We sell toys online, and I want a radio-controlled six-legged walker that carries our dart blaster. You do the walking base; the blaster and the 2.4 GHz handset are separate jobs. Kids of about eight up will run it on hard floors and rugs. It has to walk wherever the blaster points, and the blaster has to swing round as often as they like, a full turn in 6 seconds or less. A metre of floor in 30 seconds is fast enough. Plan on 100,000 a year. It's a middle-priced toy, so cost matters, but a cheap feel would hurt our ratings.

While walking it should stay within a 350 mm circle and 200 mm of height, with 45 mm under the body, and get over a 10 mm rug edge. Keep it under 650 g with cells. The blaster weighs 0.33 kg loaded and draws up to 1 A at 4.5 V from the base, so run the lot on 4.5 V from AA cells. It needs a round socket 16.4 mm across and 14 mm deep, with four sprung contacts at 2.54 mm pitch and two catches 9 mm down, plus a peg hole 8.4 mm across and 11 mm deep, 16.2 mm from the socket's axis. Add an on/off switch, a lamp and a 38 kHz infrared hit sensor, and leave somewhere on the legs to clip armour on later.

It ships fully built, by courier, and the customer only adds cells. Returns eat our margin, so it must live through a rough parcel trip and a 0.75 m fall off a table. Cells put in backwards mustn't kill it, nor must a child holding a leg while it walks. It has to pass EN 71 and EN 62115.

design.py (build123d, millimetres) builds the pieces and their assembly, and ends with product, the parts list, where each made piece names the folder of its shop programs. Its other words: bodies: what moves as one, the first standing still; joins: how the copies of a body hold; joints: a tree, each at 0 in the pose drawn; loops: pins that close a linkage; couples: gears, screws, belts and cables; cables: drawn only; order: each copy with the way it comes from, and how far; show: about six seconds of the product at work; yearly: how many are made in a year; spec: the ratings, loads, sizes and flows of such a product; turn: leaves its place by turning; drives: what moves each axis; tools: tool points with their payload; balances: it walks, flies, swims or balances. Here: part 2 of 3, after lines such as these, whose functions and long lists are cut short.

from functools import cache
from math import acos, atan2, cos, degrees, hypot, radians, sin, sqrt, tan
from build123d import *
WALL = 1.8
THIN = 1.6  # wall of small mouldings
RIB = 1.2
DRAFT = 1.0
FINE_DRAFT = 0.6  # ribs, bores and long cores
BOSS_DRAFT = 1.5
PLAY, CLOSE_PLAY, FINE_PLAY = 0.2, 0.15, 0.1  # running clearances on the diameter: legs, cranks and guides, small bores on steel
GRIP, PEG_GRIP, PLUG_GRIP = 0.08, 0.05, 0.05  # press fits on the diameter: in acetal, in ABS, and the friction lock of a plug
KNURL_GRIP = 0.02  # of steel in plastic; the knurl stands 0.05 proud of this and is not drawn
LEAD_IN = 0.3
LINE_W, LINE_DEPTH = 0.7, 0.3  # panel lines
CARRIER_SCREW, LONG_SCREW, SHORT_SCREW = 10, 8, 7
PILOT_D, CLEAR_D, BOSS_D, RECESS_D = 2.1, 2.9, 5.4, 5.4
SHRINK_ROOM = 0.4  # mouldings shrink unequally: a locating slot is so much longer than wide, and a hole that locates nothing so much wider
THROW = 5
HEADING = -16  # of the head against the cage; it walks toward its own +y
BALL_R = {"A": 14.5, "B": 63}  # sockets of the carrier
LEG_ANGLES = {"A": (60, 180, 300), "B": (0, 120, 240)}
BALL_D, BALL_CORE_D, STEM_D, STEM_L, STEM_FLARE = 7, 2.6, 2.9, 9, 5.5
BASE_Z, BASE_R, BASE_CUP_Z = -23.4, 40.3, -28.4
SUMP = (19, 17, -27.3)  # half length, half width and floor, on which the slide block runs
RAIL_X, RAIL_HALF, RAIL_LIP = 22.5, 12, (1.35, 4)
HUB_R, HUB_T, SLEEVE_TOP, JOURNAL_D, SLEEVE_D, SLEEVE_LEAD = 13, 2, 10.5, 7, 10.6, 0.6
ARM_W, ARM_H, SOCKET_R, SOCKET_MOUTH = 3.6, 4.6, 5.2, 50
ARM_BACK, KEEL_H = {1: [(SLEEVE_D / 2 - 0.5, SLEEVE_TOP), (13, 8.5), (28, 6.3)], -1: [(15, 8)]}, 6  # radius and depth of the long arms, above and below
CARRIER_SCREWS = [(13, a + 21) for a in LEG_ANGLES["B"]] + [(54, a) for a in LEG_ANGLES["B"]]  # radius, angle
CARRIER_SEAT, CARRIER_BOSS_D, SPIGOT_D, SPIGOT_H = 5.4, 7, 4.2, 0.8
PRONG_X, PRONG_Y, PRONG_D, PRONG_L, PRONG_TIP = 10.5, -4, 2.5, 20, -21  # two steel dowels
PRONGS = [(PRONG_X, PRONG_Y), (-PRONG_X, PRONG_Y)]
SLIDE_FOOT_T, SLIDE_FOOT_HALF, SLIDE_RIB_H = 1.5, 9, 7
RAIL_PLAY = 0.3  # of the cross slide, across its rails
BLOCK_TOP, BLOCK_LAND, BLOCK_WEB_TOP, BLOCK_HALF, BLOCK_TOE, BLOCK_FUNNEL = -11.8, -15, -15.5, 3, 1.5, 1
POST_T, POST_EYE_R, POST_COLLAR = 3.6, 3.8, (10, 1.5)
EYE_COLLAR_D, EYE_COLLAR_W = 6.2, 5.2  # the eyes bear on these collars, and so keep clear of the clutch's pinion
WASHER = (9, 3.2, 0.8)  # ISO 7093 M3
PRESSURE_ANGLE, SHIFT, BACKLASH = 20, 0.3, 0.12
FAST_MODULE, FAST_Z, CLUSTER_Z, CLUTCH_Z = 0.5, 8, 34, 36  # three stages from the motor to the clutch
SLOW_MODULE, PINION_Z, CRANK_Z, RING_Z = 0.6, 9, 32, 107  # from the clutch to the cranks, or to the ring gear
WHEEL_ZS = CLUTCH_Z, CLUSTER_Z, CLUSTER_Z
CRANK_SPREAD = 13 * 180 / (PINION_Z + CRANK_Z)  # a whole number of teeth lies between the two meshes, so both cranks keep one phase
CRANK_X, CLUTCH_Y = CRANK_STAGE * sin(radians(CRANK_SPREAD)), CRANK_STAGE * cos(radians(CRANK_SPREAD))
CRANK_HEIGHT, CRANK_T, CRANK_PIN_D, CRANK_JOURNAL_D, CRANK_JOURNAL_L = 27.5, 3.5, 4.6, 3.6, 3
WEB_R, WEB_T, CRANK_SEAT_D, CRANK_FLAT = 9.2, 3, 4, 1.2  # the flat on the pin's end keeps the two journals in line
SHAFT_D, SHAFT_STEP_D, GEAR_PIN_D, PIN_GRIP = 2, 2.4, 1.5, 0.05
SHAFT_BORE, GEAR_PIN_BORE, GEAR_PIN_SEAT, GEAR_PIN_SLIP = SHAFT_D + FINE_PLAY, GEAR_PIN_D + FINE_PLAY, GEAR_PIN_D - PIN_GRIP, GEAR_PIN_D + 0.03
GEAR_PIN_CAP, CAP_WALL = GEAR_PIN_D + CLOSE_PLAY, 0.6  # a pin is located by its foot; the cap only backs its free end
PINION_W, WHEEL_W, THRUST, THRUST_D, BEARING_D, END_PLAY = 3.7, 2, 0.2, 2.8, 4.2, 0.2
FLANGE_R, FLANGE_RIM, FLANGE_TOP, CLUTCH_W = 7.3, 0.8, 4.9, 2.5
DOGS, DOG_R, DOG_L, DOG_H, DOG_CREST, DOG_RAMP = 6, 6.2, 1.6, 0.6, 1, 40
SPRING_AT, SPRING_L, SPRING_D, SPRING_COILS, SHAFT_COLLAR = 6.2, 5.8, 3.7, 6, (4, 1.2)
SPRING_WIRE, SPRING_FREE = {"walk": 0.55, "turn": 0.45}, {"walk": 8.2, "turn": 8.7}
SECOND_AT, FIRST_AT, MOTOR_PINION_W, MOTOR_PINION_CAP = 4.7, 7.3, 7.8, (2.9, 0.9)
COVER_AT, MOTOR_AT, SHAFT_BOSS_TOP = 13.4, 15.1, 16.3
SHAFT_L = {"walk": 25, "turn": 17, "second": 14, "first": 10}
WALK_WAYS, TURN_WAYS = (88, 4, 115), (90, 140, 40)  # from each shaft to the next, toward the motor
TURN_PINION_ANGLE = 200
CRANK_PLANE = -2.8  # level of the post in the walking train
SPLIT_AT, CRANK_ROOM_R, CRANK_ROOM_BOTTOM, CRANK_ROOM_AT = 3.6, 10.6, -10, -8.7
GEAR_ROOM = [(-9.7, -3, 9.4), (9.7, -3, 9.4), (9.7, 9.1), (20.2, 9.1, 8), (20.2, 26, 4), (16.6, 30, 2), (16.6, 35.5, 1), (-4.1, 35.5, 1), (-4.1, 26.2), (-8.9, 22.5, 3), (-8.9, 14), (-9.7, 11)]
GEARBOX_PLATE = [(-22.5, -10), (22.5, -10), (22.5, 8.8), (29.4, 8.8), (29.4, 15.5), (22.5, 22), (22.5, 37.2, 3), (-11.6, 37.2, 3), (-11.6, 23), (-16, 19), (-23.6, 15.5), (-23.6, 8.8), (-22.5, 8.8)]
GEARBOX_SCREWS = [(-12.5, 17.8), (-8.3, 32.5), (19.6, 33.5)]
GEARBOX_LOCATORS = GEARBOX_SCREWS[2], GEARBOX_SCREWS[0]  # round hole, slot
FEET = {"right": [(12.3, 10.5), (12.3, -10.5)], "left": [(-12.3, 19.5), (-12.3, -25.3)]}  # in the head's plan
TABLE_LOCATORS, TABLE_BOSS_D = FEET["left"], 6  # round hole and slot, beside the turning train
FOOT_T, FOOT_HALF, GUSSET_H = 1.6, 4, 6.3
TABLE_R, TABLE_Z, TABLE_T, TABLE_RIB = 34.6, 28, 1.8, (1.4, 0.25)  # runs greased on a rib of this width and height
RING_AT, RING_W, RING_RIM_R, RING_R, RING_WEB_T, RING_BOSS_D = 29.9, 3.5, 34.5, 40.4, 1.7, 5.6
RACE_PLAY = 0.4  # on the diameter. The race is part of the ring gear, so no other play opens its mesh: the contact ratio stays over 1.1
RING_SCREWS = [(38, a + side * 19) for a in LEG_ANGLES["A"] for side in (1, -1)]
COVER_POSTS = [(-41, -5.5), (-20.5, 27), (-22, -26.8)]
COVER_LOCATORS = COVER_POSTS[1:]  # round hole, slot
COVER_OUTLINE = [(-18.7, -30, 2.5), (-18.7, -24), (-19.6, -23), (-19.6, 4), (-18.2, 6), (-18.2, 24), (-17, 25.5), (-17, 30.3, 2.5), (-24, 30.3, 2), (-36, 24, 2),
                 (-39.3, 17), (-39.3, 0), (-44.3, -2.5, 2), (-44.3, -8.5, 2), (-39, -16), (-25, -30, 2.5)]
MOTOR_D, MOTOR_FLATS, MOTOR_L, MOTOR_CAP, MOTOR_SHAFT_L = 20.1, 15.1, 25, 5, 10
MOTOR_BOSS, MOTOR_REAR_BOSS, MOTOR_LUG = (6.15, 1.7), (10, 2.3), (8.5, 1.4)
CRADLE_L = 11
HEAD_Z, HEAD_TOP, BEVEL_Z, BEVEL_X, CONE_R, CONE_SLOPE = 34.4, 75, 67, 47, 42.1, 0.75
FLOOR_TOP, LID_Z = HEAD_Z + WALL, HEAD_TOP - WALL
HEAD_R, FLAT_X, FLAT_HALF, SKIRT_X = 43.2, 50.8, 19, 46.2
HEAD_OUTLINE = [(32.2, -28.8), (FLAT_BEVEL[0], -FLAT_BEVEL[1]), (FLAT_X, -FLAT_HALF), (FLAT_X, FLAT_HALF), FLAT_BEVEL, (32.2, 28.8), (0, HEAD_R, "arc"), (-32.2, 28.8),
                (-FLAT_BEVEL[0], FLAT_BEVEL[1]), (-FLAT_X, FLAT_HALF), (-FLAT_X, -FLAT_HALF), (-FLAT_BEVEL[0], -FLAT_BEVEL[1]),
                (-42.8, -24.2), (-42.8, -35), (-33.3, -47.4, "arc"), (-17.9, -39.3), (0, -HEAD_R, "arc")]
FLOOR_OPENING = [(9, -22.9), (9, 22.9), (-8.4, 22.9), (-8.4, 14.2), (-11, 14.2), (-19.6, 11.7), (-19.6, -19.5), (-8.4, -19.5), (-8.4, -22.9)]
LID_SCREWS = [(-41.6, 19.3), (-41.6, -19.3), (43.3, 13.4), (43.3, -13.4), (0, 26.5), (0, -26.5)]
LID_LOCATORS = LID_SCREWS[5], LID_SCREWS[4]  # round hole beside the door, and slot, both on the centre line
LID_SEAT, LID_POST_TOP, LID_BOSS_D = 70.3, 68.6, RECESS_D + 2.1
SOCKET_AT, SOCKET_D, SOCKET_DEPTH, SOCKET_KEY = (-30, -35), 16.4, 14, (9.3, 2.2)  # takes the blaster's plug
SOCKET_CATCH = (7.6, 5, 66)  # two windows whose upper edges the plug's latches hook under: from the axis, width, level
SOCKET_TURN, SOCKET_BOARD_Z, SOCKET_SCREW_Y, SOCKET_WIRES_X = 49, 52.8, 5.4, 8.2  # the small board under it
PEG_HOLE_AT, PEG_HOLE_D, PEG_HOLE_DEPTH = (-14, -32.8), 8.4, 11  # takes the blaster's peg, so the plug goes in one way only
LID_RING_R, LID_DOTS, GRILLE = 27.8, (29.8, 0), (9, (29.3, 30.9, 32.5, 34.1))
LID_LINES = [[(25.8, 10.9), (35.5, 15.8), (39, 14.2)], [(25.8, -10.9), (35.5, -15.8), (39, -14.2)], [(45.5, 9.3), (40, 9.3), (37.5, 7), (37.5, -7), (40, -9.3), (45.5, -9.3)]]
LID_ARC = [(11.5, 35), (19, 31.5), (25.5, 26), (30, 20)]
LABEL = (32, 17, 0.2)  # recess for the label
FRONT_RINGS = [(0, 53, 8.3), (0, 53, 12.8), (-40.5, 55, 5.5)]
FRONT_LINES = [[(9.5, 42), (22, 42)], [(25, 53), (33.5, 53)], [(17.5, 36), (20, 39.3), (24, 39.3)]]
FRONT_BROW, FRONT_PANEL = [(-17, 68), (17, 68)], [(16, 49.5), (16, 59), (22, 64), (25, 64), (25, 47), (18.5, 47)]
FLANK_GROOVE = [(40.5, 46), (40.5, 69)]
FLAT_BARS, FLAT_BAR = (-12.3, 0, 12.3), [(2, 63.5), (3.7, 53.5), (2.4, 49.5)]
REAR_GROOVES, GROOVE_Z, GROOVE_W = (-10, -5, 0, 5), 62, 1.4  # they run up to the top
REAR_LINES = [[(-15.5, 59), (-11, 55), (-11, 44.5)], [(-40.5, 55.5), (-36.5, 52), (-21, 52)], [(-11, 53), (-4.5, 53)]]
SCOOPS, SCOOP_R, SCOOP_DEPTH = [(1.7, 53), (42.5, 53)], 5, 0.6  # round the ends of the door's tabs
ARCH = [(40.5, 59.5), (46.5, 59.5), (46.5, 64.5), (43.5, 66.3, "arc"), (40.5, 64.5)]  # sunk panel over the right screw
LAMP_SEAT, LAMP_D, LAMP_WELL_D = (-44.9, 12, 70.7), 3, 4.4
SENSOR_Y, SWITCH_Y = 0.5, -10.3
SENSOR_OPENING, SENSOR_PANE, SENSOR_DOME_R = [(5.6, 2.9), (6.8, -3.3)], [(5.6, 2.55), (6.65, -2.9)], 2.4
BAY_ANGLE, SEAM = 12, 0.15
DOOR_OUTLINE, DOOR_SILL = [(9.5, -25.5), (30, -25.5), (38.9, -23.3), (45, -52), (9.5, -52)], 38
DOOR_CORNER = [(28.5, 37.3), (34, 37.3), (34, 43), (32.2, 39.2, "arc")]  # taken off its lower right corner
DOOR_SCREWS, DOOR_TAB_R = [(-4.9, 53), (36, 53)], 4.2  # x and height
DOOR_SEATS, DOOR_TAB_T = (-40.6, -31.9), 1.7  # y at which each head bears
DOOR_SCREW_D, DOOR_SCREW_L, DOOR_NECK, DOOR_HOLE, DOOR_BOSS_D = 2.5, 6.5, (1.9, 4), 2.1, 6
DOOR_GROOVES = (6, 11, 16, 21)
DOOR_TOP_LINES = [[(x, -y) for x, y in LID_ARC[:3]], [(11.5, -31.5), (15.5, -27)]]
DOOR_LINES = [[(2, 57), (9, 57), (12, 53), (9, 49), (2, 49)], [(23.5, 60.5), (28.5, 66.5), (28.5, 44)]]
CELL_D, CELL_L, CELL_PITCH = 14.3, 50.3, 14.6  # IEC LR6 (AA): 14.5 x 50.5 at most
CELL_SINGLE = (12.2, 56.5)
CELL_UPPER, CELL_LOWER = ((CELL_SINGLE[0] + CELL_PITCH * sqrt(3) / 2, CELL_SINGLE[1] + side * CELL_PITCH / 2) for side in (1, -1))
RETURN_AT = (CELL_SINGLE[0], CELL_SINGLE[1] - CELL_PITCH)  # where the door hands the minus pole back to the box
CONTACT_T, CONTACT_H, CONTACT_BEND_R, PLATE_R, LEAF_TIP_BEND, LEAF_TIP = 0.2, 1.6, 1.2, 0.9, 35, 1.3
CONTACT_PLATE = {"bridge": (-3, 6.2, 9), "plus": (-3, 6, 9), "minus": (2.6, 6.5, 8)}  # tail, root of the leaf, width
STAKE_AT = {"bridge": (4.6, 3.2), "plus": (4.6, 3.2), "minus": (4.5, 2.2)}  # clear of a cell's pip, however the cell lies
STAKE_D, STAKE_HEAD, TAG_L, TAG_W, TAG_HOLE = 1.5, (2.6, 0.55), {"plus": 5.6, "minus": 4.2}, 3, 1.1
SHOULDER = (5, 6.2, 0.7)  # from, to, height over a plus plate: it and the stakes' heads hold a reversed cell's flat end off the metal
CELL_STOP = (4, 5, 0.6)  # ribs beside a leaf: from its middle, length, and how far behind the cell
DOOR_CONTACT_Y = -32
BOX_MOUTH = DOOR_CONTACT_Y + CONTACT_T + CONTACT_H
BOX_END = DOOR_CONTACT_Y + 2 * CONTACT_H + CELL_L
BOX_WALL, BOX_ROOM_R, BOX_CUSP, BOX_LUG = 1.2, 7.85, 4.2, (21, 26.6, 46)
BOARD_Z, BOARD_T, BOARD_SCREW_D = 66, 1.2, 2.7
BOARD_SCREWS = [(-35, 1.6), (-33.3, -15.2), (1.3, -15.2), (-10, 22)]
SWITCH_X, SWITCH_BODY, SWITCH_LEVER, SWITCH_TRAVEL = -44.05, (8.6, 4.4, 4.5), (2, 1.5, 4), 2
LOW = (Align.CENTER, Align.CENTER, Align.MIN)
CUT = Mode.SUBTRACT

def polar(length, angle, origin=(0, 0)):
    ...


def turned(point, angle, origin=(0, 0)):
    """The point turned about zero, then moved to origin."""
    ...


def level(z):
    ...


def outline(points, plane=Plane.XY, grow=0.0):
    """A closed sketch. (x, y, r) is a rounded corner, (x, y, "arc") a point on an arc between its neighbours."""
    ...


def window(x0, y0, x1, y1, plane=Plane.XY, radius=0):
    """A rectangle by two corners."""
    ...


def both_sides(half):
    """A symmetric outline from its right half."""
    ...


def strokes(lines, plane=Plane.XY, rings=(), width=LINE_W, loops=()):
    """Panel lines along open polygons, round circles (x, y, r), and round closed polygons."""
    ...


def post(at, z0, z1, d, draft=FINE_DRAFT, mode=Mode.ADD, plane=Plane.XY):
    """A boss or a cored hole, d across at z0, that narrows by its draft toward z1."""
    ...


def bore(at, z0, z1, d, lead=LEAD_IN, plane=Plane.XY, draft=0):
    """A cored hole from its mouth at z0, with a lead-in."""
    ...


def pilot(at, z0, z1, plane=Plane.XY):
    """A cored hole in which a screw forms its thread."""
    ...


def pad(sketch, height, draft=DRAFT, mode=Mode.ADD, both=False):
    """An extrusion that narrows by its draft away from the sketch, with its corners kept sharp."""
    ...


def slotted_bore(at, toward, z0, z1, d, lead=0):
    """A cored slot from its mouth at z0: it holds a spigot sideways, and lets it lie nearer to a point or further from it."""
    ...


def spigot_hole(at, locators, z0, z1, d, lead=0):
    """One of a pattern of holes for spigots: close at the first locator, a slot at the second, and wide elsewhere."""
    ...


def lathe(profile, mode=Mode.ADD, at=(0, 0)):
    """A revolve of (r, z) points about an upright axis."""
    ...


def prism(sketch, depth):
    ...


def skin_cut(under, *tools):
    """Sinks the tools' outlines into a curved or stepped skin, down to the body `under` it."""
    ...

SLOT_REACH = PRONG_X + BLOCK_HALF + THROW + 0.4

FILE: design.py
@cache
def make_cross_slide():
    """Slides along y on the bottom plate, and guides the slide block along x"""
    foot, half, slot = RAIL_X - RAIL_PLAY / 2, BLOCK_HALF + CLOSE_PLAY / 2, Plane((0, PRONG_Y, BASE_Z))
    with BuildPart() as part:
        extrude(outline(both_sides([(foot, -SLIDE_FOOT_HALF, 1), (foot, SLIDE_FOOT_HALF, 1), (17, SLIDE_FOOT_HALF), (10, 1.5)]), level(BASE_Z)), SLIDE_FOOT_T)
        pad(window(-SLOT_REACH - THIN, -half - THIN, SLOT_REACH + THIN, half + THIN, slot, 1.5), SLIDE_RIB_H, FINE_DRAFT)
        pad(window(-SLOT_REACH, -half, SLOT_REACH, half, slot, 0.5), SLIDE_RIB_H, FINE_DRAFT, CUT)
        pad(window(-SLOT_REACH - LEAD_IN, -half - LEAD_IN, SLOT_REACH + LEAD_IN, half + LEAD_IN, slot, 0.8), LEAD_IN, 45, CUT)
    return part.part


@cache
def make_slide_block():
    """The carrier's prongs rise and fall in its two sleeves, so the carrier moves every way but cannot turn"""
    waist, sole = level(BASE_Z - PLAY / 2), SUMP[2]
    with BuildPart() as part:
        for end, web_end in ((BLOCK_TOP, BLOCK_WEB_TOP), (sole, sole)):
            pad(window(-PRONG_X, PRONG_Y - 1.1, PRONG_X, PRONG_Y + 1.1, waist), web_end - waist.origin.Z, FINE_DRAFT)
            for x, y in PRONGS:
                pad(window(x - BLOCK_HALF, y - BLOCK_HALF, x + BLOCK_HALF, y + BLOCK_HALF, waist, 1.5), end - waist.origin.Z, FINE_DRAFT)
        for x, y in PRONGS:
            pad(window(x - 0.8, y - BLOCK_HALF - BLOCK_TOE, x + 0.8, y + BLOCK_HALF + BLOCK_TOE, waist), sole - waist.origin.Z, FINE_DRAFT)  # toes, under the cross slide
            bore((x, y), BLOCK_TOP, BLOCK_LAND, PRONG_D + FINE_PLAY, BLOCK_FUNNEL)
            bore((x, y), sole, BLOCK_LAND, PRONG_D + 1, 0, draft=FINE_DRAFT)
    return part.part


# ================================================================ carrier and crank post
def ball_places():
    return [(BALL_R[kind], angle) for kind in "AB" for angle in LEG_ANGLES[kind]]


def carrier_half(way):
    """Hub, arms and socket domes above (1) or below (-1) the balls' plane."""
    root_h, tip = ARM_BACK[way][0][1], BALL_R["B"]
    with BuildPart() as half:
        post((0, 0), 0, way * HUB_T, 2 * HUB_R, 0)
        for radius, angle in ball_places():
            pad(window(2, -ARM_W / 2, radius - 1, ARM_W / 2, Plane(Rot(0, 0, angle))), way * (root_h if radius == tip else ARM_H), FINE_DRAFT)
        lathe([(r, way * h) for r, h in [*ARM_BACK[way], (tip, ARM_H), (tip, root_h)]], CUT)
        for radius, angle in ball_places():
            lathe([(0, 0), (SOCKET_R, 0), (SOCKET_R - 0.2, way * 3), (3, way * SOCKET_R), (0, way * SOCKET_R)], at=polar(radius, angle))
    return half.part


def cut_sockets():
    for radius, angle in ball_places():
        with Locations(Plane(polar(radius, angle), z_dir=polar(1, angle))):
            Sphere((BALL_D + PLAY) / 2, mode=CUT)
            Cone(0, 5.5 * tan(radians(SOCKET_MOUTH)), 5.5, align=LOW, mode=CUT)


def sleeve(end):
    """Half of the post's bearing; it is narrowest at its outer end."""
    post((0, 0), 0, end, SLEEVE_D)
    post((0, 0), end, 0, JOURNAL_D + CLOSE_PLAY, -FINE_DRAFT, CUT)


@cache
def make_carrier_top():
    with BuildPart() as part:
        add(carrier_half(1))
        sleeve(SLEEVE_TOP)
        post((0, 0), SLEEVE_TOP, SLEEVE_TOP - SLEEVE_LEAD, JOURNAL_D + CLOSE_PLAY + 2 * SLEEVE_LEAD, 45, CUT)
        for screw in CARRIER_SCREWS:
            at = polar(*screw)
            post(at, 0, CARRIER_SEAT, CARRIER_BOSS_D)
            if screw[0] > HUB_R:  # a slot along each long arm keeps the halves of its socket in line
                slotted_bore(at, (0, 0), 0, SPIGOT_H, SPIGOT_D + FINE_PLAY)
            else:  # one close hole locates the hub
                bore(at, 0, SPIGOT_H, SPIGOT_D + FINE_PLAY + SHRINK_ROOM * (screw != CARRIER_SCREWS[0]), 0)
            bore(at, 0, CARRIER_SEAT, CLEAR_D, 0)
        cut_sockets()
    return part.part


@cache
def make_carrier_bottom():
    tip = CARRIER_SEAT - CARRIER_SCREW - 0.4
    with BuildPart() as part:
        add(carrier_half(-1))
        post((0, 0), -KEEL_H, -KEEL_H - 3, 2 * ARM_BACK[-1][0][0], -20, CUT)  # clears the slide block
        sleeve(-KEEL_H)
        for at in PRONGS:
            post(at, -HUB_T, -KEEL_H, BOSS_D)
            post(at, 0, -HUB_T, BOSS_D, 0)
            bore(at, -KEEL_H, PRONG_TIP + PRONG_L, PRONG_D - GRIP)
        for screw in CARRIER_SCREWS:
            at = polar(*screw)
            post(at, 0, tip, BOSS_D)
            post(at, 0, SPIGOT_H, SPIGOT_D, 0)
            bore(at, SPIGOT_H, tip, PILOT_D)
        cut_sockets()
    return part.part


@cache
def make_prong():
    return plain_pin(PRONG_D, PRONG_L)


POST_END, POST_WEB_TOP = -KEEL_H - END_PLAY, CRANK_HEIGHT - 2.3


@cache
def make_crank_post():
    """x across the cranks, y up from the carrier. Its two eyes ride on the cranks, which keep it upright."""
    (collar_d, collar_t), shoulder = POST_COLLAR, SLEEVE_TOP + END_PLAY
    upright, foot = Plane((0, 0, 0), z_dir=(0, 1, 0)), collar_d / 2 - 0.5
    with BuildPart() as part:
        extrude(outline(both_sides([(foot, shoulder + 1), (foot, 13.5), (CRANK_X + 2.8, POST_WEB_TOP), (CRANK_X, CRANK_HEIGHT), (5, POST_WEB_TOP)])), POST_T / 2, both=True)
        post((0, 0), shoulder, shoulder + collar_t, collar_d, 0, plane=upright)
        post((0, 0), shoulder, POST_END + SLEEVE_LEAD, JOURNAL_D, 0, plane=upright)
        post((0, 0), POST_END + SLEEVE_LEAD, POST_END, JOURNAL_D, 45, plane=upright)
        pilot((0, 0), POST_END, SLEEVE_TOP - 2, upright)
        for x in (CRANK_X, -CRANK_X):
            post((x, CRANK_HEIGHT), -POST_T / 2, POST_T / 2, 2 * POST_EYE_R, 0)
            post((x, CRANK_HEIGHT), -EYE_COLLAR_W / 2, EYE_COLLAR_W / 2, EYE_COLLAR_D, 0)
            bore((x, CRANK_HEIGHT), EYE_COLLAR_W / 2, -EYE_COLLAR_W / 2, CRANK_PIN_D + CLOSE_PLAY, 0.2)
    return part.part


@cache
def make_post_washer():
    with BuildPart() as part:
        Cylinder(WASHER[0] / 2, WASHER[2], align=LOW)
        Hole(WASHER[1] / 2)
    return part.part


# ================================================================ gears and cranks
def teeth(module, count, shift, plane=Plane.XY, inner=False):
    """An involute gear with a tooth on +x; inner: the spaces of a ring gear, with a space on +x. The backlash comes off the larger gear."""
    pitch, slope = module * count / 2, radians(PRESSURE_ANGLE)
    base = pitch * cos(slope)
    tip, root = (pitch + module * (shift + k) for k in ((1.4, -1) if inner else (1, -1.25)))
    thick = module * (radians(90) + 2 * shift * tan(slope)) + (BACKLASH if inner else -BACKLASH * (shift < 0))

    def half_angle(r):
        roll = acos(base / r)
        return degrees(thick / (2 * pitch) + tan(slope) - slope - tan(roll) + roll)

    start = max(base, root)
    flank = [(root, half_angle(start))] * (root < base - 0.05) + [(root if root > base - 0.05 else base, half_angle(start))]
    flank += [((start + tip) / 2, half_angle((start + tip) / 2), "arc")] * (not inner) + [(tip, half_angle(tip))]
    tooth = [(r, -a, *rest) for r, a, *rest in flank] + flank[::-1]
    return outline([(*polar(r, a + k * 360 / count), *rest) for k in range(count) for r, a, *rest in tooth], plane)


def mate(angle, count, way, other):
    """The angle of a gear with `other` teeth that lies toward `way` from a gear at `angle`, in mesh with it."""
    return way + 180 + count / other * (way - angle) + 180 / other


def train(output_at, output_angle, ways):
    """Place and angle of the clutch, the two cluster gears and the motor's pinion."""
    gears = [(output_at, output_angle)]
    for way, count in zip(ways, WHEEL_ZS):
        at, angle = gears[-1]
        gears.append((polar(FAST_MODULE * (count + FAST_Z) / 2, way, at), mate(angle, count, way, FAST_Z) % 360))
    return gears


WALK_TRAIN = train((0, CLUTCH_Y), mate(0, CRANK_Z, 90 - CRANK_SPREAD, PINION_Z), WALK_WAYS)
TURN_TRAIN = train(polar(SLOW_MODULE * (RING_Z - PINION_Z) / 2, TURN_PINION_ANGLE), TURN_PINION_ANGLE - RING_Z / PINION_Z * (TURN_PINION_ANGLE + HEADING), TURN_WAYS)
CLUSTER_H = PINION_W + WHEEL_W + THRUST
MOTOR_PINION_AT = MOTOR_AT - MOTOR_SHAFT_L


def dogs(grow, z, mode):
    """Greased ridges whose ramps run out from the axis, so that they bear all along; under overload they lift the clutch wheel against its spring."""
    height = DOG_H + grow / 4
    crest, foot = DOG_CREST / 2, DOG_CREST / 2 + height / tan(radians(DOG_RAMP))
    for angle in range(0, 360, 360 // DOGS):
        ends = [(r / DOG_R, Plane((*polar(r, angle), z), x_dir=polar(1, angle + 90), z_dir=polar(1, angle))) for r in (DOG_R - DOG_L / 2 - grow, DOG_R + DOG_L / 2 + grow)]
        loft([outline(both_sides([(foot * share, 0), (crest * share, height)]), across) for share, across in ends], ruled=True, mode=mode)


@cache
def make_motor_pinion():
    cap_d, cap_t = MOTOR_PINION_CAP
    with BuildPart() as part:
        extrude(teeth(FAST_MODULE, FAST_Z, SHIFT), MOTOR_PINION_W)
        post((0, 0), 0, -cap_t, cap_d, 15)
        bore((0, 0), MOTOR_PINION_W, 0, SHAFT_D - KNURL_GRIP, 0.2)  # blind: it stops on the shaft's end
    return part.part

@cache
def make_cluster_gear():
    with BuildPart() as part:
        extrude(teeth(FAST_MODULE, FAST_Z, SHIFT), PINION_W)
        extrude(teeth(FAST_MODULE, CLUSTER_Z, -SHIFT, level(PINION_W)), WHEEL_W)
        post((0, 0), PINION_W, CLUSTER_H, THRUST_D, 0)
        bore((0, 0), 0, CLUSTER_H, GEAR_PIN_BORE, 0.2)
    return part.part


@cache
def make_clutch_pinion():
    with BuildPart() as part:
        extrude(teeth(SLOW_MODULE, PINION_Z, SHIFT), PINION_W)
        lathe([(0, PINION_W), (4, PINION_W), (FLANGE_R, FLANGE_TOP - FLANGE_RIM), (FLANGE_R, FLANGE_TOP), (0, FLANGE_TOP)])
        dogs(0, FLANGE_TOP, Mode.ADD)
        bore((0, 0), FLANGE_TOP, 0, SHAFT_D - KNURL_GRIP, 0)
    return part.part


@cache
def make_clutch_wheel():
    with BuildPart() as part:
        extrude(teeth(FAST_MODULE, CLUTCH_Z, -SHIFT), CLUTCH_W)
        dogs(0.2, 0, CUT)
        bore((0, 0), CLUTCH_W, SPRING_AT - FLANGE_TOP, SPRING_D + 0.4, 0.2)
        bore((0, 0), 0, CLUTCH_W, SHAFT_STEP_D + FINE_PLAY, 0)
    return part.part


def clutch_spring(drive):
    with BuildPart() as part:
        Cylinder(SPRING_D / 2, SPRING_L, align=LOW)
        Hole(SPRING_D / 2 - SPRING_WIRE[drive])
    return part.part


def make_walk_spring():
    return clutch_spring("walk")


def make_turn_spring():
    return clutch_spring("turn")


def shaft_profile(drive):
    """z is the level along the train. A knurl holds the pinion against the step, which so sets the spring's length under the collar."""
    r, step, tip, seat, (collar_d, collar_t) = SHAFT_D / 2, SHAFT_STEP_D / 2, MOTOR_AT - SHAFT_L[drive], SPRING_AT + SPRING_L, SHAFT_COLLAR
    return [(0, tip), (r - LEAD_IN, tip), (r, tip + LEAD_IN), (r, FLANGE_TOP), (step, FLANGE_TOP), (step, seat), (collar_d / 2, seat), (collar_d / 2, seat + collar_t),
            (r, seat + collar_t), (r, MOTOR_AT - 0.2), (r - 0.2, MOTOR_AT), (0, MOTOR_AT)]


def make_walk_shaft():
    with BuildPart() as part:
        lathe(shaft_profile("walk"))
    return part.part


def make_turn_shaft():
    with BuildPart() as part:
        lathe(shaft_profile("turn"))
    return part.part


CRANK_GAP = EYE_COLLAR_W + END_PLAY  # between wheel and web


def crank_seat(z, grow):
    """The flatted end of the crank pin."""
    r, flat = CRANK_SEAT_D / 2 + grow, CRANK_FLAT + grow
    half = sqrt(r * r - flat * flat)
    return outline([(THROW + flat, half), (THROW - r, 0, "arc"), (THROW + flat, -half)], level(z))


def crank_journal(z, way):
    post((0, 0), z, z + way * (CRANK_JOURNAL_L - LEAD_IN), CRANK_JOURNAL_D, 0)
    post((0, 0), z + way * (CRANK_JOURNAL_L - LEAD_IN), z + way * CRANK_JOURNAL_L, CRANK_JOURNAL_D, 45)


@cache
def make_crank_wheel():
    with BuildPart() as part:
        extrude(teeth(SLOW_MODULE, CRANK_Z, -SHIFT), CRANK_T)
        lathe([(3.2, CRANK_T), (3.3, 2), (6.7, 2), (6.8, CRANK_T)], CUT)
        crank_journal(CRANK_T, 1)
        post((THROW, 0), 0, -CRANK_GAP, CRANK_PIN_D, 0)
        extrude(crank_seat(-CRANK_GAP, 0), LEAD_IN - WEB_T)
        pad(crank_seat(LEAD_IN - CRANK_GAP - WEB_T, 0), -LEAD_IN, 45)
    return part.part


@cache
def make_crank_web():
    with BuildPart() as part:
        post((0, 0), 0, -WEB_T, 2 * WEB_R, 0)
        crank_journal(-WEB_T, -1)
        extrude(crank_seat(0, -GRIP / 2), -WEB_T, mode=CUT)
    return part.part


@cache
def make_ring_gear():
    race, foot = TABLE_R + RACE_PLAY / 2, TABLE_Z - RING_AT
    with BuildPart() as part:
        lathe([(race, 0), (race, foot + LEAD_IN), (race + LEAD_IN, foot), (race + RIB, foot), (race + RIB, 0)])
        for screw in RING_SCREWS:  # notches for the cage's bosses
            extrude(window(TABLE_R - 1, -RING_BOSS_D / 2, RING_R, RING_BOSS_D / 2, Plane(Rot(0, 0, screw[1]))), foot, mode=CUT)
        post((0, 0), 0, RING_WEB_T, 2 * RING_R, 0)
        post((0, 0), 0, RING_W, 2 * RING_RIM_R, 0)
        extrude(teeth(SLOW_MODULE, RING_Z, SHIFT, inner=True), RING_W, mode=CUT)
        for screw in RING_SCREWS:
            bore(polar(*screw), RING_WEB_T, 0, CLEAR_D, 0)
    return part.part


def plain_pin(d, length):
    with BuildPart() as part:
        Cylinder(d / 2, length, align=LOW)
        chamfer(part.edges().filter_by(GeomType.CIRCLE), d / 10)
    return part.part


@cache
def make_long_gear_pin():
    return plain_pin(GEAR_PIN_D, SHAFT_L["second"])


@cache
def make_short_gear_pin():
    return plain_pin(GEAR_PIN_D, SHAFT_L["first"])


# ================================================================ motor, size 130: front face on z = 0, shaft toward +z
def motor_outline(plane=Plane.XY, grow=0.0):
    y, r = MOTOR_FLATS / 2 + grow, MOTOR_D / 2 + grow
    x = sqrt(r * r - y * y)
    return outline([(x, -y), (r, 0, "arc"), (x, y), (-x, y), (-r, 0, "arc"), (-x, -y)], plane)


@cache
def make_motor():
    with BuildPart() as part:
        extrude(motor_outline(), -MOTOR_L)
        fillet(part.edges().group_by(Axis.Z)[-1], 0.9)
        post((0, 0), 0, MOTOR_BOSS[1], MOTOR_BOSS[0], 0)
        post((0, 0), -MOTOR_L, -MOTOR_L - MOTOR_REAR_BOSS[1], MOTOR_REAR_BOSS[0], 0)
        extrude(window(-MOTOR_LUG[0] / 2, MOTOR_FLATS / 2, MOTOR_LUG[0] / 2, MOTOR_FLATS / 2 + MOTOR_LUG[1], level(-MOTOR_L)), MOTOR_CAP)  # terminals
        bore((0, 0), MOTOR_BOSS[1], -MOTOR_L - 3, SHAFT_D + 0.04, 0)
    return part.part


@cache
def make_motor_shaft():
    with BuildPart() as part:
        add(Pos(0, 0, -MOTOR_L - 3) * plain_pin(SHAFT_D, MOTOR_SHAFT_L + MOTOR_L + 3))
    return part.part


# ================================================================ gear housings
def gear_cover(gears, turn=0):
    """Bearings and motor cradle on the wall that closes a train."""
    (clutch, _), (second, _), (first, _), (motor, _) = gears
    seat = Plane(Pos(*motor, MOTOR_AT) * Rot(0, 0, turn))
    pad(motor_outline(seat, 1.45), CRADLE_L, FINE_DRAFT)
    post(first, MOTOR_AT, SHAFT_BOSS_TOP, 4.4, 0)
    pad(motor_outline(seat.offset(CRADLE_L), 0.09), -CRADLE_L, FINE_DRAFT, CUT)  # narrows until it grips the can
    post(second, COVER_AT, SECOND_AT + CLUSTER_H + END_PLAY, GEAR_PIN_CAP + 2 * CAP_WALL, 0)
    post(second, MOTOR_AT, SHAFT_BOSS_TOP, 4.4, 0)
    for at, mouth, d in ((clutch, COVER_AT, SHAFT_BORE), (second, SECOND_AT + CLUSTER_H + END_PLAY, GEAR_PIN_CAP), (first, COVER_AT, GEAR_PIN_CAP)):
        bore(at, mouth, MOTOR_AT + END_PLAY, d, 0.2)
    bore(motor, MOTOR_AT, COVER_AT, MOTOR_BOSS[0] + FINE_PLAY / 2)


def gearbox_foot(at, root, plate):
    """A slotted foot that stands out from the level `root` to a screw at a place in the head's plan, with two gussets from the level `plate`."""
    x, z = -at[1], CRANK_PLANE - at[0]
    way, y = (1 if z > root else -1), FLOOR_TOP - CRANK_HEIGHT
    tip = z + way * 3
    with BuildPart() as foot:
        pad(window(x - FOOT_HALF, y, x + FOOT_HALF, y + FOOT_T + 0.04, level(root)), tip - root, 0.5)
        for side in (1, -1):
            pad(window(x + side * (FOOT_HALF - RIB - 0.2), y + 0.3, x + side * (FOOT_HALF - 0.05), y + GUSSET_H, level(plate)), tip - plate, 0.5)
        extrude(outline([(y + GUSSET_H, root + way), (y + GUSSET_H, tip), (y + FOOT_T + 0.6, tip)], Plane.YZ.offset(x)), FOOT_HALF, both=True, mode=CUT)
        flare = [(x - CLEAR_D / 2 - 0.1, z + way * 4), (x - CLEAR_D / 2, z), (x, z - way * CLEAR_D / 2, "arc"), (x + CLEAR_D / 2, z), (x + CLEAR_D / 2 + 0.1, z + way * 4)]
        extrude(outline(flare, Plane.XZ.offset(-y - 1)), 1.2, both=True, mode=CUT)
    add(foot.part)


def crank_room(z, grow):
    r, low = CRANK_ROOM_R + grow, CRANK_ROOM_BOTTOM - 2 * (not grow)
    return outline(both_sides([(CRANK_X + r, low), (CRANK_X + r, r, r - 0.4)]), level(z))


@cache
def make_gearbox_right():
    """x rearward, y up from the cranks, z toward the motor."""
    (clutch, _), (second, _), (first, _), _ = WALK_TRAIN
    back, bearing = CRANK_ROOM_AT - THIN, CRANK_PLANE - EYE_COLLAR_W / 2 - 0.4
    with BuildPart() as part:
        extrude(outline(GEARBOX_PLATE, level(SPLIT_AT)), -THIN)
        pad(crank_room(SPLIT_AT, THIN), back - SPLIT_AT, FINE_DRAFT)
        for at in FEET["right"]:
            gearbox_foot(at, back + 0.5, SPLIT_AT - THIN)
        pad(crank_room(SPLIT_AT, 0), CRANK_ROOM_AT - SPLIT_AT, FINE_DRAFT, CUT)
        for x in (CRANK_X, -CRANK_X):
            post((x, 0), back, back - 1.2, CRANK_JOURNAL_D + 3, 0)
            bore((x, 0), CRANK_ROOM_AT, back - 1.2, CRANK_JOURNAL_D + CLOSE_PLAY)
        post(clutch, back - 1.2, bearing, BEARING_D - 0.1, 0)
        bore(clutch, bearing, MOTOR_AT - SHAFT_L["walk"] - END_PLAY, SHAFT_BORE, 0.2)
        post(second, SPLIT_AT, MOTOR_AT - SHAFT_L["second"] - 1, BEARING_D)
        for at, top, length in ((second, SECOND_AT, SHAFT_L["second"]), (first, FIRST_AT, SHAFT_L["first"])):
            post(at, SPLIT_AT, top - END_PLAY, BEARING_D)
            bore(at, top - END_PLAY, MOTOR_AT - length, GEAR_PIN_SEAT, 0.2)
        for at in GEARBOX_SCREWS:
            spigot_hole(at, GEARBOX_LOCATORS, SPLIT_AT, SPLIT_AT - SPIGOT_H, SPIGOT_D + FINE_PLAY)
            bore(at, SPLIT_AT, SPLIT_AT - THIN, CLEAR_D, 0)
    return part.part


@cache
def make_gearbox_left():
    face, boss_top = SPLIT_AT + THIN, SPLIT_AT - THIN + LONG_SCREW + 1.7
    with BuildPart() as part:
        extrude(outline(GEARBOX_PLATE, level(SPLIT_AT)), THIN)
        pad(outline(GEAR_ROOM, level(SPLIT_AT), THIN), MOTOR_AT - SPLIT_AT, FINE_DRAFT)
        for at in GEARBOX_SCREWS:
            post(at, SPLIT_AT, boss_top, BOSS_D + 0.2, BOSS_DRAFT)
            post(at, SPLIT_AT, SPLIT_AT - SPIGOT_H, SPIGOT_D, 0)
        for x, y in GEARBOX_SCREWS[1:]:  # ties to the wall
            pad(window(x, y - 2.2, 6, y + 2.2, level(SPLIT_AT)), boss_top - SPLIT_AT)
        for x in (CRANK_X, -CRANK_X):
            post((x, 0), face, face + 2.5, CRANK_JOURNAL_D + 3, 3)
        for at in FEET["left"]:
            gearbox_foot(at, face - 0.5, face - 0.5)
        pad(outline(GEAR_ROOM, level(SPLIT_AT)), COVER_AT - SPLIT_AT, FINE_DRAFT, CUT)
        for x in (CRANK_X, -CRANK_X):
            bore((x, 0), SPLIT_AT, face + 1.5, CRANK_JOURNAL_D + CLOSE_PLAY, 0.2)
        for at in GEARBOX_SCREWS:
            pilot(at, SPLIT_AT - SPIGOT_H, boss_top - 1.1)
        gear_cover(WALK_TRAIN)
    return part.part


@cache
def make_turn_cover():
    """In the head's plan; z is the level along the turning train."""
    motor_x, motor_y = TURN_TRAIN[3][0]
    with BuildPart() as part:
        extrude(outline(COVER_OUTLINE, level(COVER_AT)), MOTOR_AT - COVER_AT)
        gear_cover(TURN_TRAIN)
        pad(window(motor_x + 5, motor_y - 6.7, motor_x + 13, motor_y + 6.7, level(MOTOR_AT)), CRADLE_L, -FINE_DRAFT, CUT)  # lets the walking gearbox pass
        for at in COVER_POSTS:
            spigot_hole(at, COVER_LOCATORS, COVER_AT, COVER_AT + SPIGOT_H, SPIGOT_D + FINE_PLAY)
            bore(at, COVER_AT, MOTOR_AT, CLEAR_D, 0)
    return part.part


TABLE_SCREWS = FEET["right"] + FEET["left"]


@cache
def make_turntable():
    """Runs between the deck and the ring gear, whose race centres it, and holds the head on the cage."""
    (clutch, _), (second, _), _, _ = TURN_TRAIN
    top, reach = TABLE_Z + TABLE_T, CRANK_X + CRANK_ROOM_R + THIN + 0.3
    opening = [(9, reach), (-8.3, reach), (-8.3, 14), (-10.8, 14), (-10.8, 11.3), (-19.4, 11.3)]
    with BuildPart() as part:
        lathe([(0, TABLE_Z), (TABLE_R - LEAD_IN, TABLE_Z), (TABLE_R, TABLE_Z + LEAD_IN), (TABLE_R, top), (0, top)])
        extrude(outline(opening + [(x, -y) for x, y in opening[::-1]], level(TABLE_Z)), TABLE_T, mode=CUT)
        for at in TABLE_SCREWS:
            post(at, top, HEAD_Z, TABLE_BOSS_D)
            post(at, HEAD_Z, FLOOR_TOP - 0.4, SPIGOT_D, 0)
            pilot(at, FLOOR_TOP - 0.4, TABLE_Z + 1)
        bore(clutch, top, TABLE_Z, SHAFT_BORE, 0.2)
        post(second, top, RING_AT + SECOND_AT - END_PLAY, BEARING_D)
        bore(second, RING_AT + SECOND_AT - END_PLAY, RING_AT + MOTOR_AT - SHAFT_L["second"], GEAR_PIN_SEAT, 0.2)
    return part.part


# ================================================================ head
BAY = Rot(0, 0, BAY_ANGLE)
BEVEL_FOOT_X = FLAT_X - (HEAD_TOP - BEVEL_Z) * tan(radians(DRAFT))
BEVEL_LEAN = degrees(atan2(BEVEL_FOOT_X - BEVEL_X, HEAD_TOP - BEVEL_Z))
# on the left bevel, at its middle: x rearward, y up the slope, z outward
BEVEL = Plane((-(BEVEL_FOOT_X + BEVEL_X) / 2, 0, (HEAD_TOP + BEVEL_Z) / 2), x_dir=(0, -1, 0), z_dir=(-cos(radians(BEVEL_LEAN)), 0, sin(radians(BEVEL_LEAN))))
SOCKET_PLANE = Plane(Pos(*SOCKET_AT, SOCKET_BOARD_Z) * Rot(0, 0, SOCKET_TURN))
SOCKET_SCREWS = [(0, SOCKET_SCREW_Y), (0, -SOCKET_SCREW_Y)]
LAMP_PLANE = Plane(LAMP_SEAT, x_dir=(0, 1, 0), z_dir=(-1, 0, 0))


def upright_at(y):
    """The plane square to y; its sketch runs along x and up, and it looks toward -y."""
    return Plane.XZ.offset(-y)


@cache
def head_drum(inset):
    """The head's outer body before its flats are bevelled; with an inset, what lies that far inside it."""
    low, foot = HEAD_Z + inset, CONE_R - inset * (hypot(1, CONE_SLOPE) - 1) / CONE_SLOPE
    with BuildPart() as drum:
        pad(outline(HEAD_OUTLINE, level(HEAD_TOP), -inset), HEAD_Z - HEAD_TOP)
        lathe([(0, low), (foot, low), (foot + 24, low + 24 * CONE_SLOPE), (foot + 24, HEAD_TOP - inset), (0, HEAD_TOP - inset)], Mode.INTERSECT)
    return drum.part


@cache
def head_form(inset):
    slope, edge = tan(radians(BEVEL_LEAN)), BEVEL_X - inset / cos(radians(BEVEL_LEAN))
    with BuildPart() as form:
        add(head_drum(inset))
        extrude(outline(both_sides([(edge + 60 * slope, HEAD_TOP - 60), (edge - slope, HEAD_TOP + 1)]), Plane.XZ), 60, both=True, mode=Mode.INTERSECT)
    return form.part


@cache
def head_shell():
    with BuildPart() as shell:
        add(head_form(0))
        add(head_form(WALL), mode=CUT)
    return shell.part


def lid_zone():
    """All above the seam between lid and tub."""
    with BuildPart() as zone:
        extrude(outline(both_sides([(SKIRT_X - 0.6, LID_Z), (SKIRT_X, BEVEL_Z), (60, BEVEL_Z), (60, HEAD_TOP + 5)]), Plane.XZ), 60, both=True)
    return zone.part


def door_zone(gap):
    """The corner that the door takes, with its two screw tabs."""
    with BuildPart() as zone:
        extrude(outline(DOOR_OUTLINE, level(DOOR_SILL - gap), gap), HEAD_TOP)
        extrude(outline(DOOR_CORNER, Plane(BAY * upright_at(-24).location * Pos(gap, -gap))), 20, mode=CUT)
        for (x, z), start, depth in zip(DOOR_SCREWS, (4, 30), (-38, -28)):
            r, way = DOOR_TAB_R + gap, 1 if x > start else -1
            extrude(outline([(start, z - r), (x, z - r), (x + way * r, z, "arc"), (x, z + r), (start, z + r)], Plane(BAY * upright_at(depth).location)), 12)
    return zone.part


def mirrored(lines):
    return lines + [[(-x, y) for x, y in line] for line in lines]


def cut_grooves(places, plane):
    skin_cut(Pos(0, 0, 1) * head_form(LINE_DEPTH), prism(strokes([[(x, GROOVE_Z), (x, HEAD_TOP + 0.5)] for x in places], plane, width=GROOVE_W), 20))


@cache
def make_head_tub():
    (clutch, _), (second, _), (first, _), (motor, _) = TURN_TRAIN
    walk_motor_y = -WALK_TRAIN[3][0][0]
    lug = turned(BOX_LUG[:2], BAY_ANGLE)
    with BuildPart() as inside:  # posts and ribs
        for at in LID_SCREWS:
            post(at, HEAD_Z, LID_POST_TOP, BOSS_D + 0.7)
        for x, y in LID_SCREWS[:2]:  # ties to the wall
            pad(window(0, -2.2, 8, 2.2, Plane(Pos(x, y, HEAD_Z) * Rot(0, 0, 114 if y > 0 else -114))), BEVEL_Z - HEAD_Z - 0.3, FINE_DRAFT)
        flank = walk_motor_y - MOTOR_D / 2 - 0.3
        pad(window(-FLAT_X, flank, -30, flank + 2, level(LID_POST_TOP)), HEAD_Z - LID_POST_TOP, FINE_DRAFT, CUT)  # room for the walking motor
        for at in COVER_POSTS:
            post(at, HEAD_Z, RING_AT + COVER_AT, BOSS_D + 0.2)
            post(at, RING_AT + COVER_AT, RING_AT + COVER_AT + SPIGOT_H, SPIGOT_D, 0)
        post(lug, HEAD_Z, BOX_LUG[2], BOSS_D + 0.2)
        post(first, HEAD_Z, RING_AT + FIRST_AT - END_PLAY, BEARING_D, 0)
        for side in (1, -1):  # behind the walking motor
            y = walk_motor_y + side * 7
            pad(window(-FLAT_X, y - 0.9, CRANK_PLANE - MOTOR_AT - MOTOR_L + 0.05, y + 0.9, level(HEAD_Z)), 25, FINE_DRAFT)
        for y in (-22, 14):  # under the battery box
            top = CELL_LOWER[1] - BOX_ROOM_R - BOX_WALL + (y - 0.5 - BOX_MOUTH) * tan(radians(FINE_DRAFT))
            pad(window(CELL_LOWER[0] - 5, y - 0.65, CELL_LOWER[0] + 5, y + 0.65, Plane(BAY * Pos(0, 0, HEAD_Z))), top - HEAD_Z, FINE_DRAFT)
        pad(window(-9, BOX_MOUTH - 1.5, -3, BOX_MOUTH - 0.05, Plane(BAY * Pos(0, 0, HEAD_Z))), 11, FINE_DRAFT)
        add(head_form(WALL / 2), mode=Mode.INTERSECT)
    with BuildPart() as part:
        add(head_form(0))
        add([head_drum(WALL), lid_zone(), door_zone(0)], mode=CUT)
        front, rear, under = upright_at(55), upright_at(-20), head_form(LINE_DEPTH)
        tab_x, tab_z = turned((DOOR_SCREWS[0][0], DOOR_SEATS[0] + 0.5), BAY_ANGLE)[0], DOOR_SCREWS[0][1]
        post((tab_x, tab_z), 10, 30, 2 * DOOR_TAB_R + 0.1, 0, CUT, rear)  # frees the mould's slide
        skin_cut(under, prism(strokes(mirrored(FRONT_LINES) + [FRONT_BROW, FLANK_GROOVE], front, FRONT_RINGS, loops=mirrored([FRONT_PANEL])), 33))
        skin_cut(under, prism(strokes(REAR_LINES, rear.offset(10)), 20), prism(outline(ARCH, rear), 10))
        skin_cut(head_form(SCOOP_DEPTH), *[post(at, 0, 25, 2 * SCOOP_R, 0, Mode.PRIVATE, rear) for at in SCOOPS])
        cut_grooves(REAR_GROOVES, rear.offset(10))
        for side in (1, -1):
            flat = Plane((side * 45, 0, 0), x_dir=(0, side, 0), z_dir=(side, 0, 0))
            skin_cut(under, *[prism(outline([(y + across, z) for across, z in both_sides(FLAT_BAR)], flat), 8) for y in FLAT_BARS])
        add(inside.part)
        boss_x, boss_z = DOOR_SCREWS[1]  # way in for the battery box's boss
        pad(window(boss_x - 2, BOX_MOUTH - 0.05, boss_x + DOOR_BOSS_D / 2 + 0.1, BOX_MOUTH + 2, Plane(BAY * Pos(0, 0, boss_z))), LID_Z - boss_z, -FINE_DRAFT, CUT)
        post(first, HEAD_Z, HEAD_Z - 0.3, BEARING_D, 0)
        extrude(outline(FLOOR_OPENING, level(HEAD_Z)), WALL, mode=CUT)
        for at, d in ((clutch, FAST_MODULE * CLUTCH_Z + 1.7), (second, 7), (motor, 6.4)):
            bore(at, FLOOR_TOP, HEAD_Z, d, 0)
        bore(first, RING_AT + FIRST_AT - END_PLAY, RING_AT + MOTOR_AT - SHAFT_L["first"], GEAR_PIN_SLIP, 0.2)  # this pin is shut in by the cover: a press would craze the ABS
        for at in TABLE_SCREWS:
            spigot_hole(at, TABLE_LOCATORS, HEAD_Z, FLOOR_TOP, SPIGOT_D + FINE_PLAY, LEAD_IN)
        for at in COVER_POSTS:
            pilot(at, RING_AT + COVER_AT + SPIGOT_H, FLOOR_TOP)
        pilot(lug, BOX_LUG[2], FLOOR_TOP + 0.2)
        for at in LID_SCREWS:
            if at[0]:
                pilot(at, LID_POST_TOP, LID_POST_TOP - 20)
            else:
                pilot(at, LID_POST_TOP, LID_SEAT - LONG_SCREW - 1)
                post(at, HEAD_Z, LID_SEAT - LONG_SCREW - 2.5, 3.4, mode=CUT)
        with BuildPart(mode=CUT):  # room for the lid's two left bosses
            for at in LID_SCREWS[:2]:
                post(at, LID_Z, LID_POST_TOP - SPIGOT_H - 0.2, LID_BOSS_D + SHRINK_ROOM, DRAFT)
                post(at, HEAD_Z, LID_POST_TOP, BOSS_D + 0.7, mode=CUT)
    return part.part


def bevel_cut(sketch, depth):
    """Cuts level into the left bevel, as the mould's slide moves."""
    extrude(sketch, depth / cos(radians(BEVEL_LEAN)), dir=(1, 0, 0), mode=CUT)


def switch_lever_z():
    return BOARD_Z + BOARD_T + SWITCH_BODY[1] / 2


def catch_windows():
    """They are open below, so that the mould's core forms them."""
    near, width, edge = SOCKET_CATCH
    with BuildPart() as windows:
        for side in (1, -1):
            pad(window(side * near, -width / 2, side * (near + 3), width / 2, SOCKET_PLANE.offset(edge - SOCKET_BOARD_Z)), HEAD_TOP - SOCKET_DEPTH - THIN - edge, -FINE_DRAFT)
    return windows.part

@cache
def make_head_lid():
    top, socket_floor, peg_floor = level(HEAD_TOP), HEAD_TOP - SOCKET_DEPTH, HEAD_TOP - PEG_HOLE_DEPTH
    keys = [Plane(Pos(*SOCKET_AT, 0) * Rot(0, 0, angle)) for angle in (0, 90)]
    (key_r, key_w), (grille_x, grille_ys), (lamp_x, lamp_y, lamp_z) = SOCKET_KEY, GRILLE, LAMP_SEAT
    with BuildPart() as part:
        add(head_shell())
        add(lid_zone(), mode=Mode.INTERSECT)
        arcs = mirrored([LID_ARC]) + [[(x, -y) for x, y in LID_ARC[2:]]]
        extrude(strokes(mirrored(LID_LINES) + arcs, top, [(0, 0, LID_RING_R)]), -LINE_DEPTH, mode=CUT)
        extrude(strokes([[(-grille_x, side * y), (grille_x, side * y)] for y in grille_ys for side in (1, -1)], top, width=0.8), -LINE_DEPTH, mode=CUT)
        for side in (1, -1):
            bore((side * LID_DOTS[0], LID_DOTS[1]), HEAD_TOP, HEAD_TOP - 0.5, 2.2, 0)
        extrude(window(-LABEL[0] / 2, -LABEL[1] / 2, LABEL[0] / 2, LABEL[1] / 2, top, 1), -LABEL[2], mode=CUT)
        cut_grooves(REAR_GROOVES, upright_at(-30))
        add(door_zone(0), mode=CUT)
        post(SOCKET_AT, LID_Z, socket_floor - THIN, SOCKET_D + 2.6)
        post(PEG_HOLE_AT, LID_Z, peg_floor - THIN, PEG_HOLE_D + 2.4)
        for key in keys:
            pad(window(-key_r - 1.1, -key_w / 2 - 1.1, key_r + 1.1, key_w / 2 + 1.1, key.offset(LID_Z), 1), -6, FINE_DRAFT)
        for at in LID_SCREWS:
            post(at, LID_Z, LID_POST_TOP - SPIGOT_H, LID_BOSS_D)
        extrude(outline([(-BEVEL_X + 0.5, LID_Z + 0.3), (lamp_x, LID_Z + 0.3), (lamp_x, lamp_z - 2.9), (-FLAT_X + 1.5, lamp_z - 2.9)], upright_at(lamp_y)), 3.1, both=True)  # lamp holder
        for at in BOARD_SCREWS:
            post(at, LID_Z, BOARD_Z + BOARD_T, BOSS_D, BOSS_DRAFT)
            pilot(at, BOARD_Z + BOARD_T, LID_Z + 0.3)
        for at in SOCKET_SCREWS:
            post(at, socket_floor - SOCKET_BOARD_Z, BOARD_T, BOSS_D, BOSS_DRAFT, plane=SOCKET_PLANE)
            pilot(at, BOARD_T, SHORT_SCREW + 0.5, SOCKET_PLANE)
        motor, motor_end = TURN_TRAIN[3][0], RING_AT + MOTOR_AT + MOTOR_L + MOTOR_REAR_BOSS[1] + 0.15
        post(motor, LID_Z, motor_end, 6.4, 0)  # keeps the turning motor in its cradle
        bore(motor, motor_end, LID_Z, 3.6, 0)
        post(SOCKET_AT, HEAD_TOP, socket_floor, SOCKET_D, mode=CUT)
        post(PEG_HOLE_AT, HEAD_TOP, peg_floor, PEG_HOLE_D, mode=CUT)
        for key in keys:
            pad(window(-key_r, -key_w / 2, key_r, key_w / 2, key.offset(HEAD_TOP)), -6.5, FINE_DRAFT, CUT)
        extrude(strip_outline(SOCKET_PLANE.offset(socket_floor - SOCKET_BOARD_Z), CLOSE_PLAY), -THIN, mode=CUT)
        add(catch_windows(), mode=CUT)
        for at in LID_SCREWS:
            post(at, HEAD_TOP, LID_SEAT, RECESS_D, mode=CUT)
            spigot_hole(at, LID_LOCATORS, LID_POST_TOP - SPIGOT_H, LID_POST_TOP, BOSS_D + FINE_PLAY)
            bore(at, LID_SEAT, LID_POST_TOP, CLEAR_D, 0)
        bore((0, 0), 0, 5, LAMP_D + 0.05, 0, LAMP_PLANE)
        post((0, 0), 2.4, 6, LAMP_WELL_D, -DRAFT, CUT, LAMP_PLANE)
        bevel_cut(outline([(x - SENSOR_Y, y) for x, y in both_sides(SENSOR_OPENING)], BEVEL), WALL + 0.01)
        bevel_cut(window(-SWITCH_Y - 2.6, -3.4, -SWITCH_Y + 6.6, 1.6, BEVEL), 0.5)
        slot = Plane((-FLAT_X, SWITCH_Y, switch_lever_z()), x_dir=(0, 1, 0), z_dir=(1, 0, 0))
        extrude(window(-SWITCH_TRAVEL - 0.3, -1.1, SWITCH_TRAVEL + 0.3, 1.1, slot), FLAT_X - SKIRT_X - 0.2, mode=CUT)
    return part.part


@cache
def make_sensor_window():
    with BuildPart() as part:
        extrude(outline(both_sides(SENSOR_PANE)), -RIB)
        with Locations((0, 0, -0.9)):
            Sphere(SENSOR_DOME_R, arc_size1=0, align=None)
        extrude(window(-8, SENSOR_PANE[1][1], 8, -1, level(-RIB)), -1)
        post((0, 0), -RIB, 0, 1.6, 5, CUT)
    return part.part


# ================================================================ battery bay, in its own frame
def contact_seats():
    """Where each contact lies: its plate's back on z = 0, its leaf along x."""
    def seat(start, end, y, facing):
        return Plane((start[0], y, start[1]), x_dir=(end[0] - start[0], 0, end[1] - start[1]), z_dir=(0, facing, 0))
    return {
        "door return": seat(RETURN_AT, CELL_SINGLE, DOOR_CONTACT_Y, 1),
        "door bridge": seat(CELL_UPPER, CELL_LOWER, DOOR_CONTACT_Y, 1),
        "box bridge": seat(CELL_SINGLE, CELL_UPPER, BOX_END - CONTACT_H + CONTACT_T, -1),
        "plus": seat(CELL_LOWER, CELL_SINGLE, BOX_END - CONTACT_H + CONTACT_T, -1),
        "minus": seat((RETURN_AT[0] - CELL_PITCH, RETURN_AT[1] - 1), (RETURN_AT[0], RETURN_AT[1] - 1), BOX_MOUTH, -1),
    }


def stakes(seat, kind, staked):
    """Two pegs through a contact; as moulded they hold the stock for their heads."""
    head_d, head_h = STAKE_HEAD
    for side in (1, -1):
        at = STAKE_AT[kind][0], side * STAKE_AT[kind][1]
        post(at, 0, CONTACT_T + (0 if staked else head_h * (head_d / STAKE_D) ** 2), STAKE_D, 0, plane=seat)
        if staked:
            post(at, CONTACT_T, CONTACT_T + head_h, head_d, 0, plane=seat)


def cell_stops(seat, depth):
    """Two ribs beside a leaf. A cell that is pushed or jolted lands on them before the leaf takes a set"""
    near, length, travel = CELL_STOP
    for side in (1, -1):
        pad(window(CELL_PITCH - length / 2, side * near, CELL_PITCH + length / 2, side * (near + RIB), seat.offset(CONTACT_H - travel)), -depth, -FINE_DRAFT)


@cache
def make_battery_door(staked=True):
    seats, to_bay = contact_seats(), Rot(0, 0, -BAY_ANGLE)
    lean, (tail, root, _) = 30 * tan(radians(FINE_DRAFT)), CONTACT_PLATE["bridge"]
    with BuildPart() as skin:
        add(head_shell())
        add(door_zone(-SEAM), mode=Mode.INTERSECT)
        rear = Plane(BAY * upright_at(-28).location)
        skin_cut(head_form(LINE_DEPTH), prism(strokes(DOOR_LINES, rear), 20))
        cut_grooves(DOOR_GROOVES, rear)
        extrude(strokes(DOOR_TOP_LINES, level(HEAD_TOP)), -LINE_DEPTH, mode=CUT)
    with BuildPart() as ribs:
        for name in ("door return", "door bridge"):
            for side in (1, -1):
                y = side * STAKE_AT["bridge"][1]
                pad(window(tail + 0.3, y - 0.95, root, y + 0.95, seats[name].offset(-11)), 11, FINE_DRAFT)
        pad(window(-SHOULDER[1], -2.5, -SHOULDER[0], 2.5, seats["door bridge"].offset(CONTACT_T + SHOULDER[2])), -6, -FINE_DRAFT)
        cell_stops(seats["door return"], 11)  # the door's own wall stops the lower cell
        for (x, z), y in zip(DOOR_SCREWS, DOOR_SEATS):
            post((x, z), -DOOR_TAB_T, 4, 2 * (DOOR_TAB_R - SEAM) - 0.3, -FINE_DRAFT, plane=upright_at(y))
        add(to_bay * head_form(WALL / 2), mode=Mode.INTERSECT)
    with BuildPart() as part:
        add(to_bay * skin.part)
        with BuildPart(mode=CUT):  # draft under the top
            extrude(outline([(-22, LID_Z + 0.25), (-52, LID_Z + 0.25 - lean), (-52, LID_Z - 1), (-22, LID_Z - 1)], Plane.YZ), 50, both=True)
            add(to_bay * Pos(0, 0, 0.3) * head_form(WALL), mode=Mode.INTERSECT)
        add(ribs.part)
        for (x, z), y in zip(DOOR_SCREWS, DOOR_SEATS):
            post((x, z), -DOOR_TAB_T, 0, RECESS_D + 2, 0, plane=upright_at(y))
            post((x, z), 5, 0, RECESS_D + 0.1, mode=CUT, plane=upright_at(y))
            post((x, z), -DOOR_TAB_T, -4, DOOR_BOSS_D + 0.3, -FINE_DRAFT, CUT, upright_at(y))
            bore((x, z), 0, -DOOR_TAB_T, DOOR_HOLE, 0.2, upright_at(y))
        for name in ("door return", "door bridge"):
            stakes(seats[name], "bridge", staked)
    return part.part


def bay_outline(radius, y):
    """Round the three cells."""
    cells = CELL_LOWER, CELL_UPPER, CELL_SINGLE
    return outline([p for cell, a in zip(cells, (-60, 60, 180)) for p in (polar(radius, a - 60, cell), (*polar(radius, a, cell), "arc"), polar(radius, a + 60, cell))], upright_at(y))


def cradles(wall, depth, mode):
    """Three round cradles, joined in the middle; blunt ridges stand between them."""
    for cell in (CELL_LOWER, CELL_UPPER, CELL_SINGLE):
        post(cell, 0, -depth, 2 * (BOX_ROOM_R + wall), mode=mode, plane=upright_at(BOX_MOUTH))
    pad(bay_outline(BOX_CUSP + 1.5 * wall, BOX_MOUTH), -depth, FINE_DRAFT, mode)


def insert_seat(k):
    """The mouth of the insert that takes a door screw; z is outward."""
    return upright_at(DOOR_SEATS[k] + DOOR_NECK[1]).location * Pos(*DOOR_SCREWS[k])
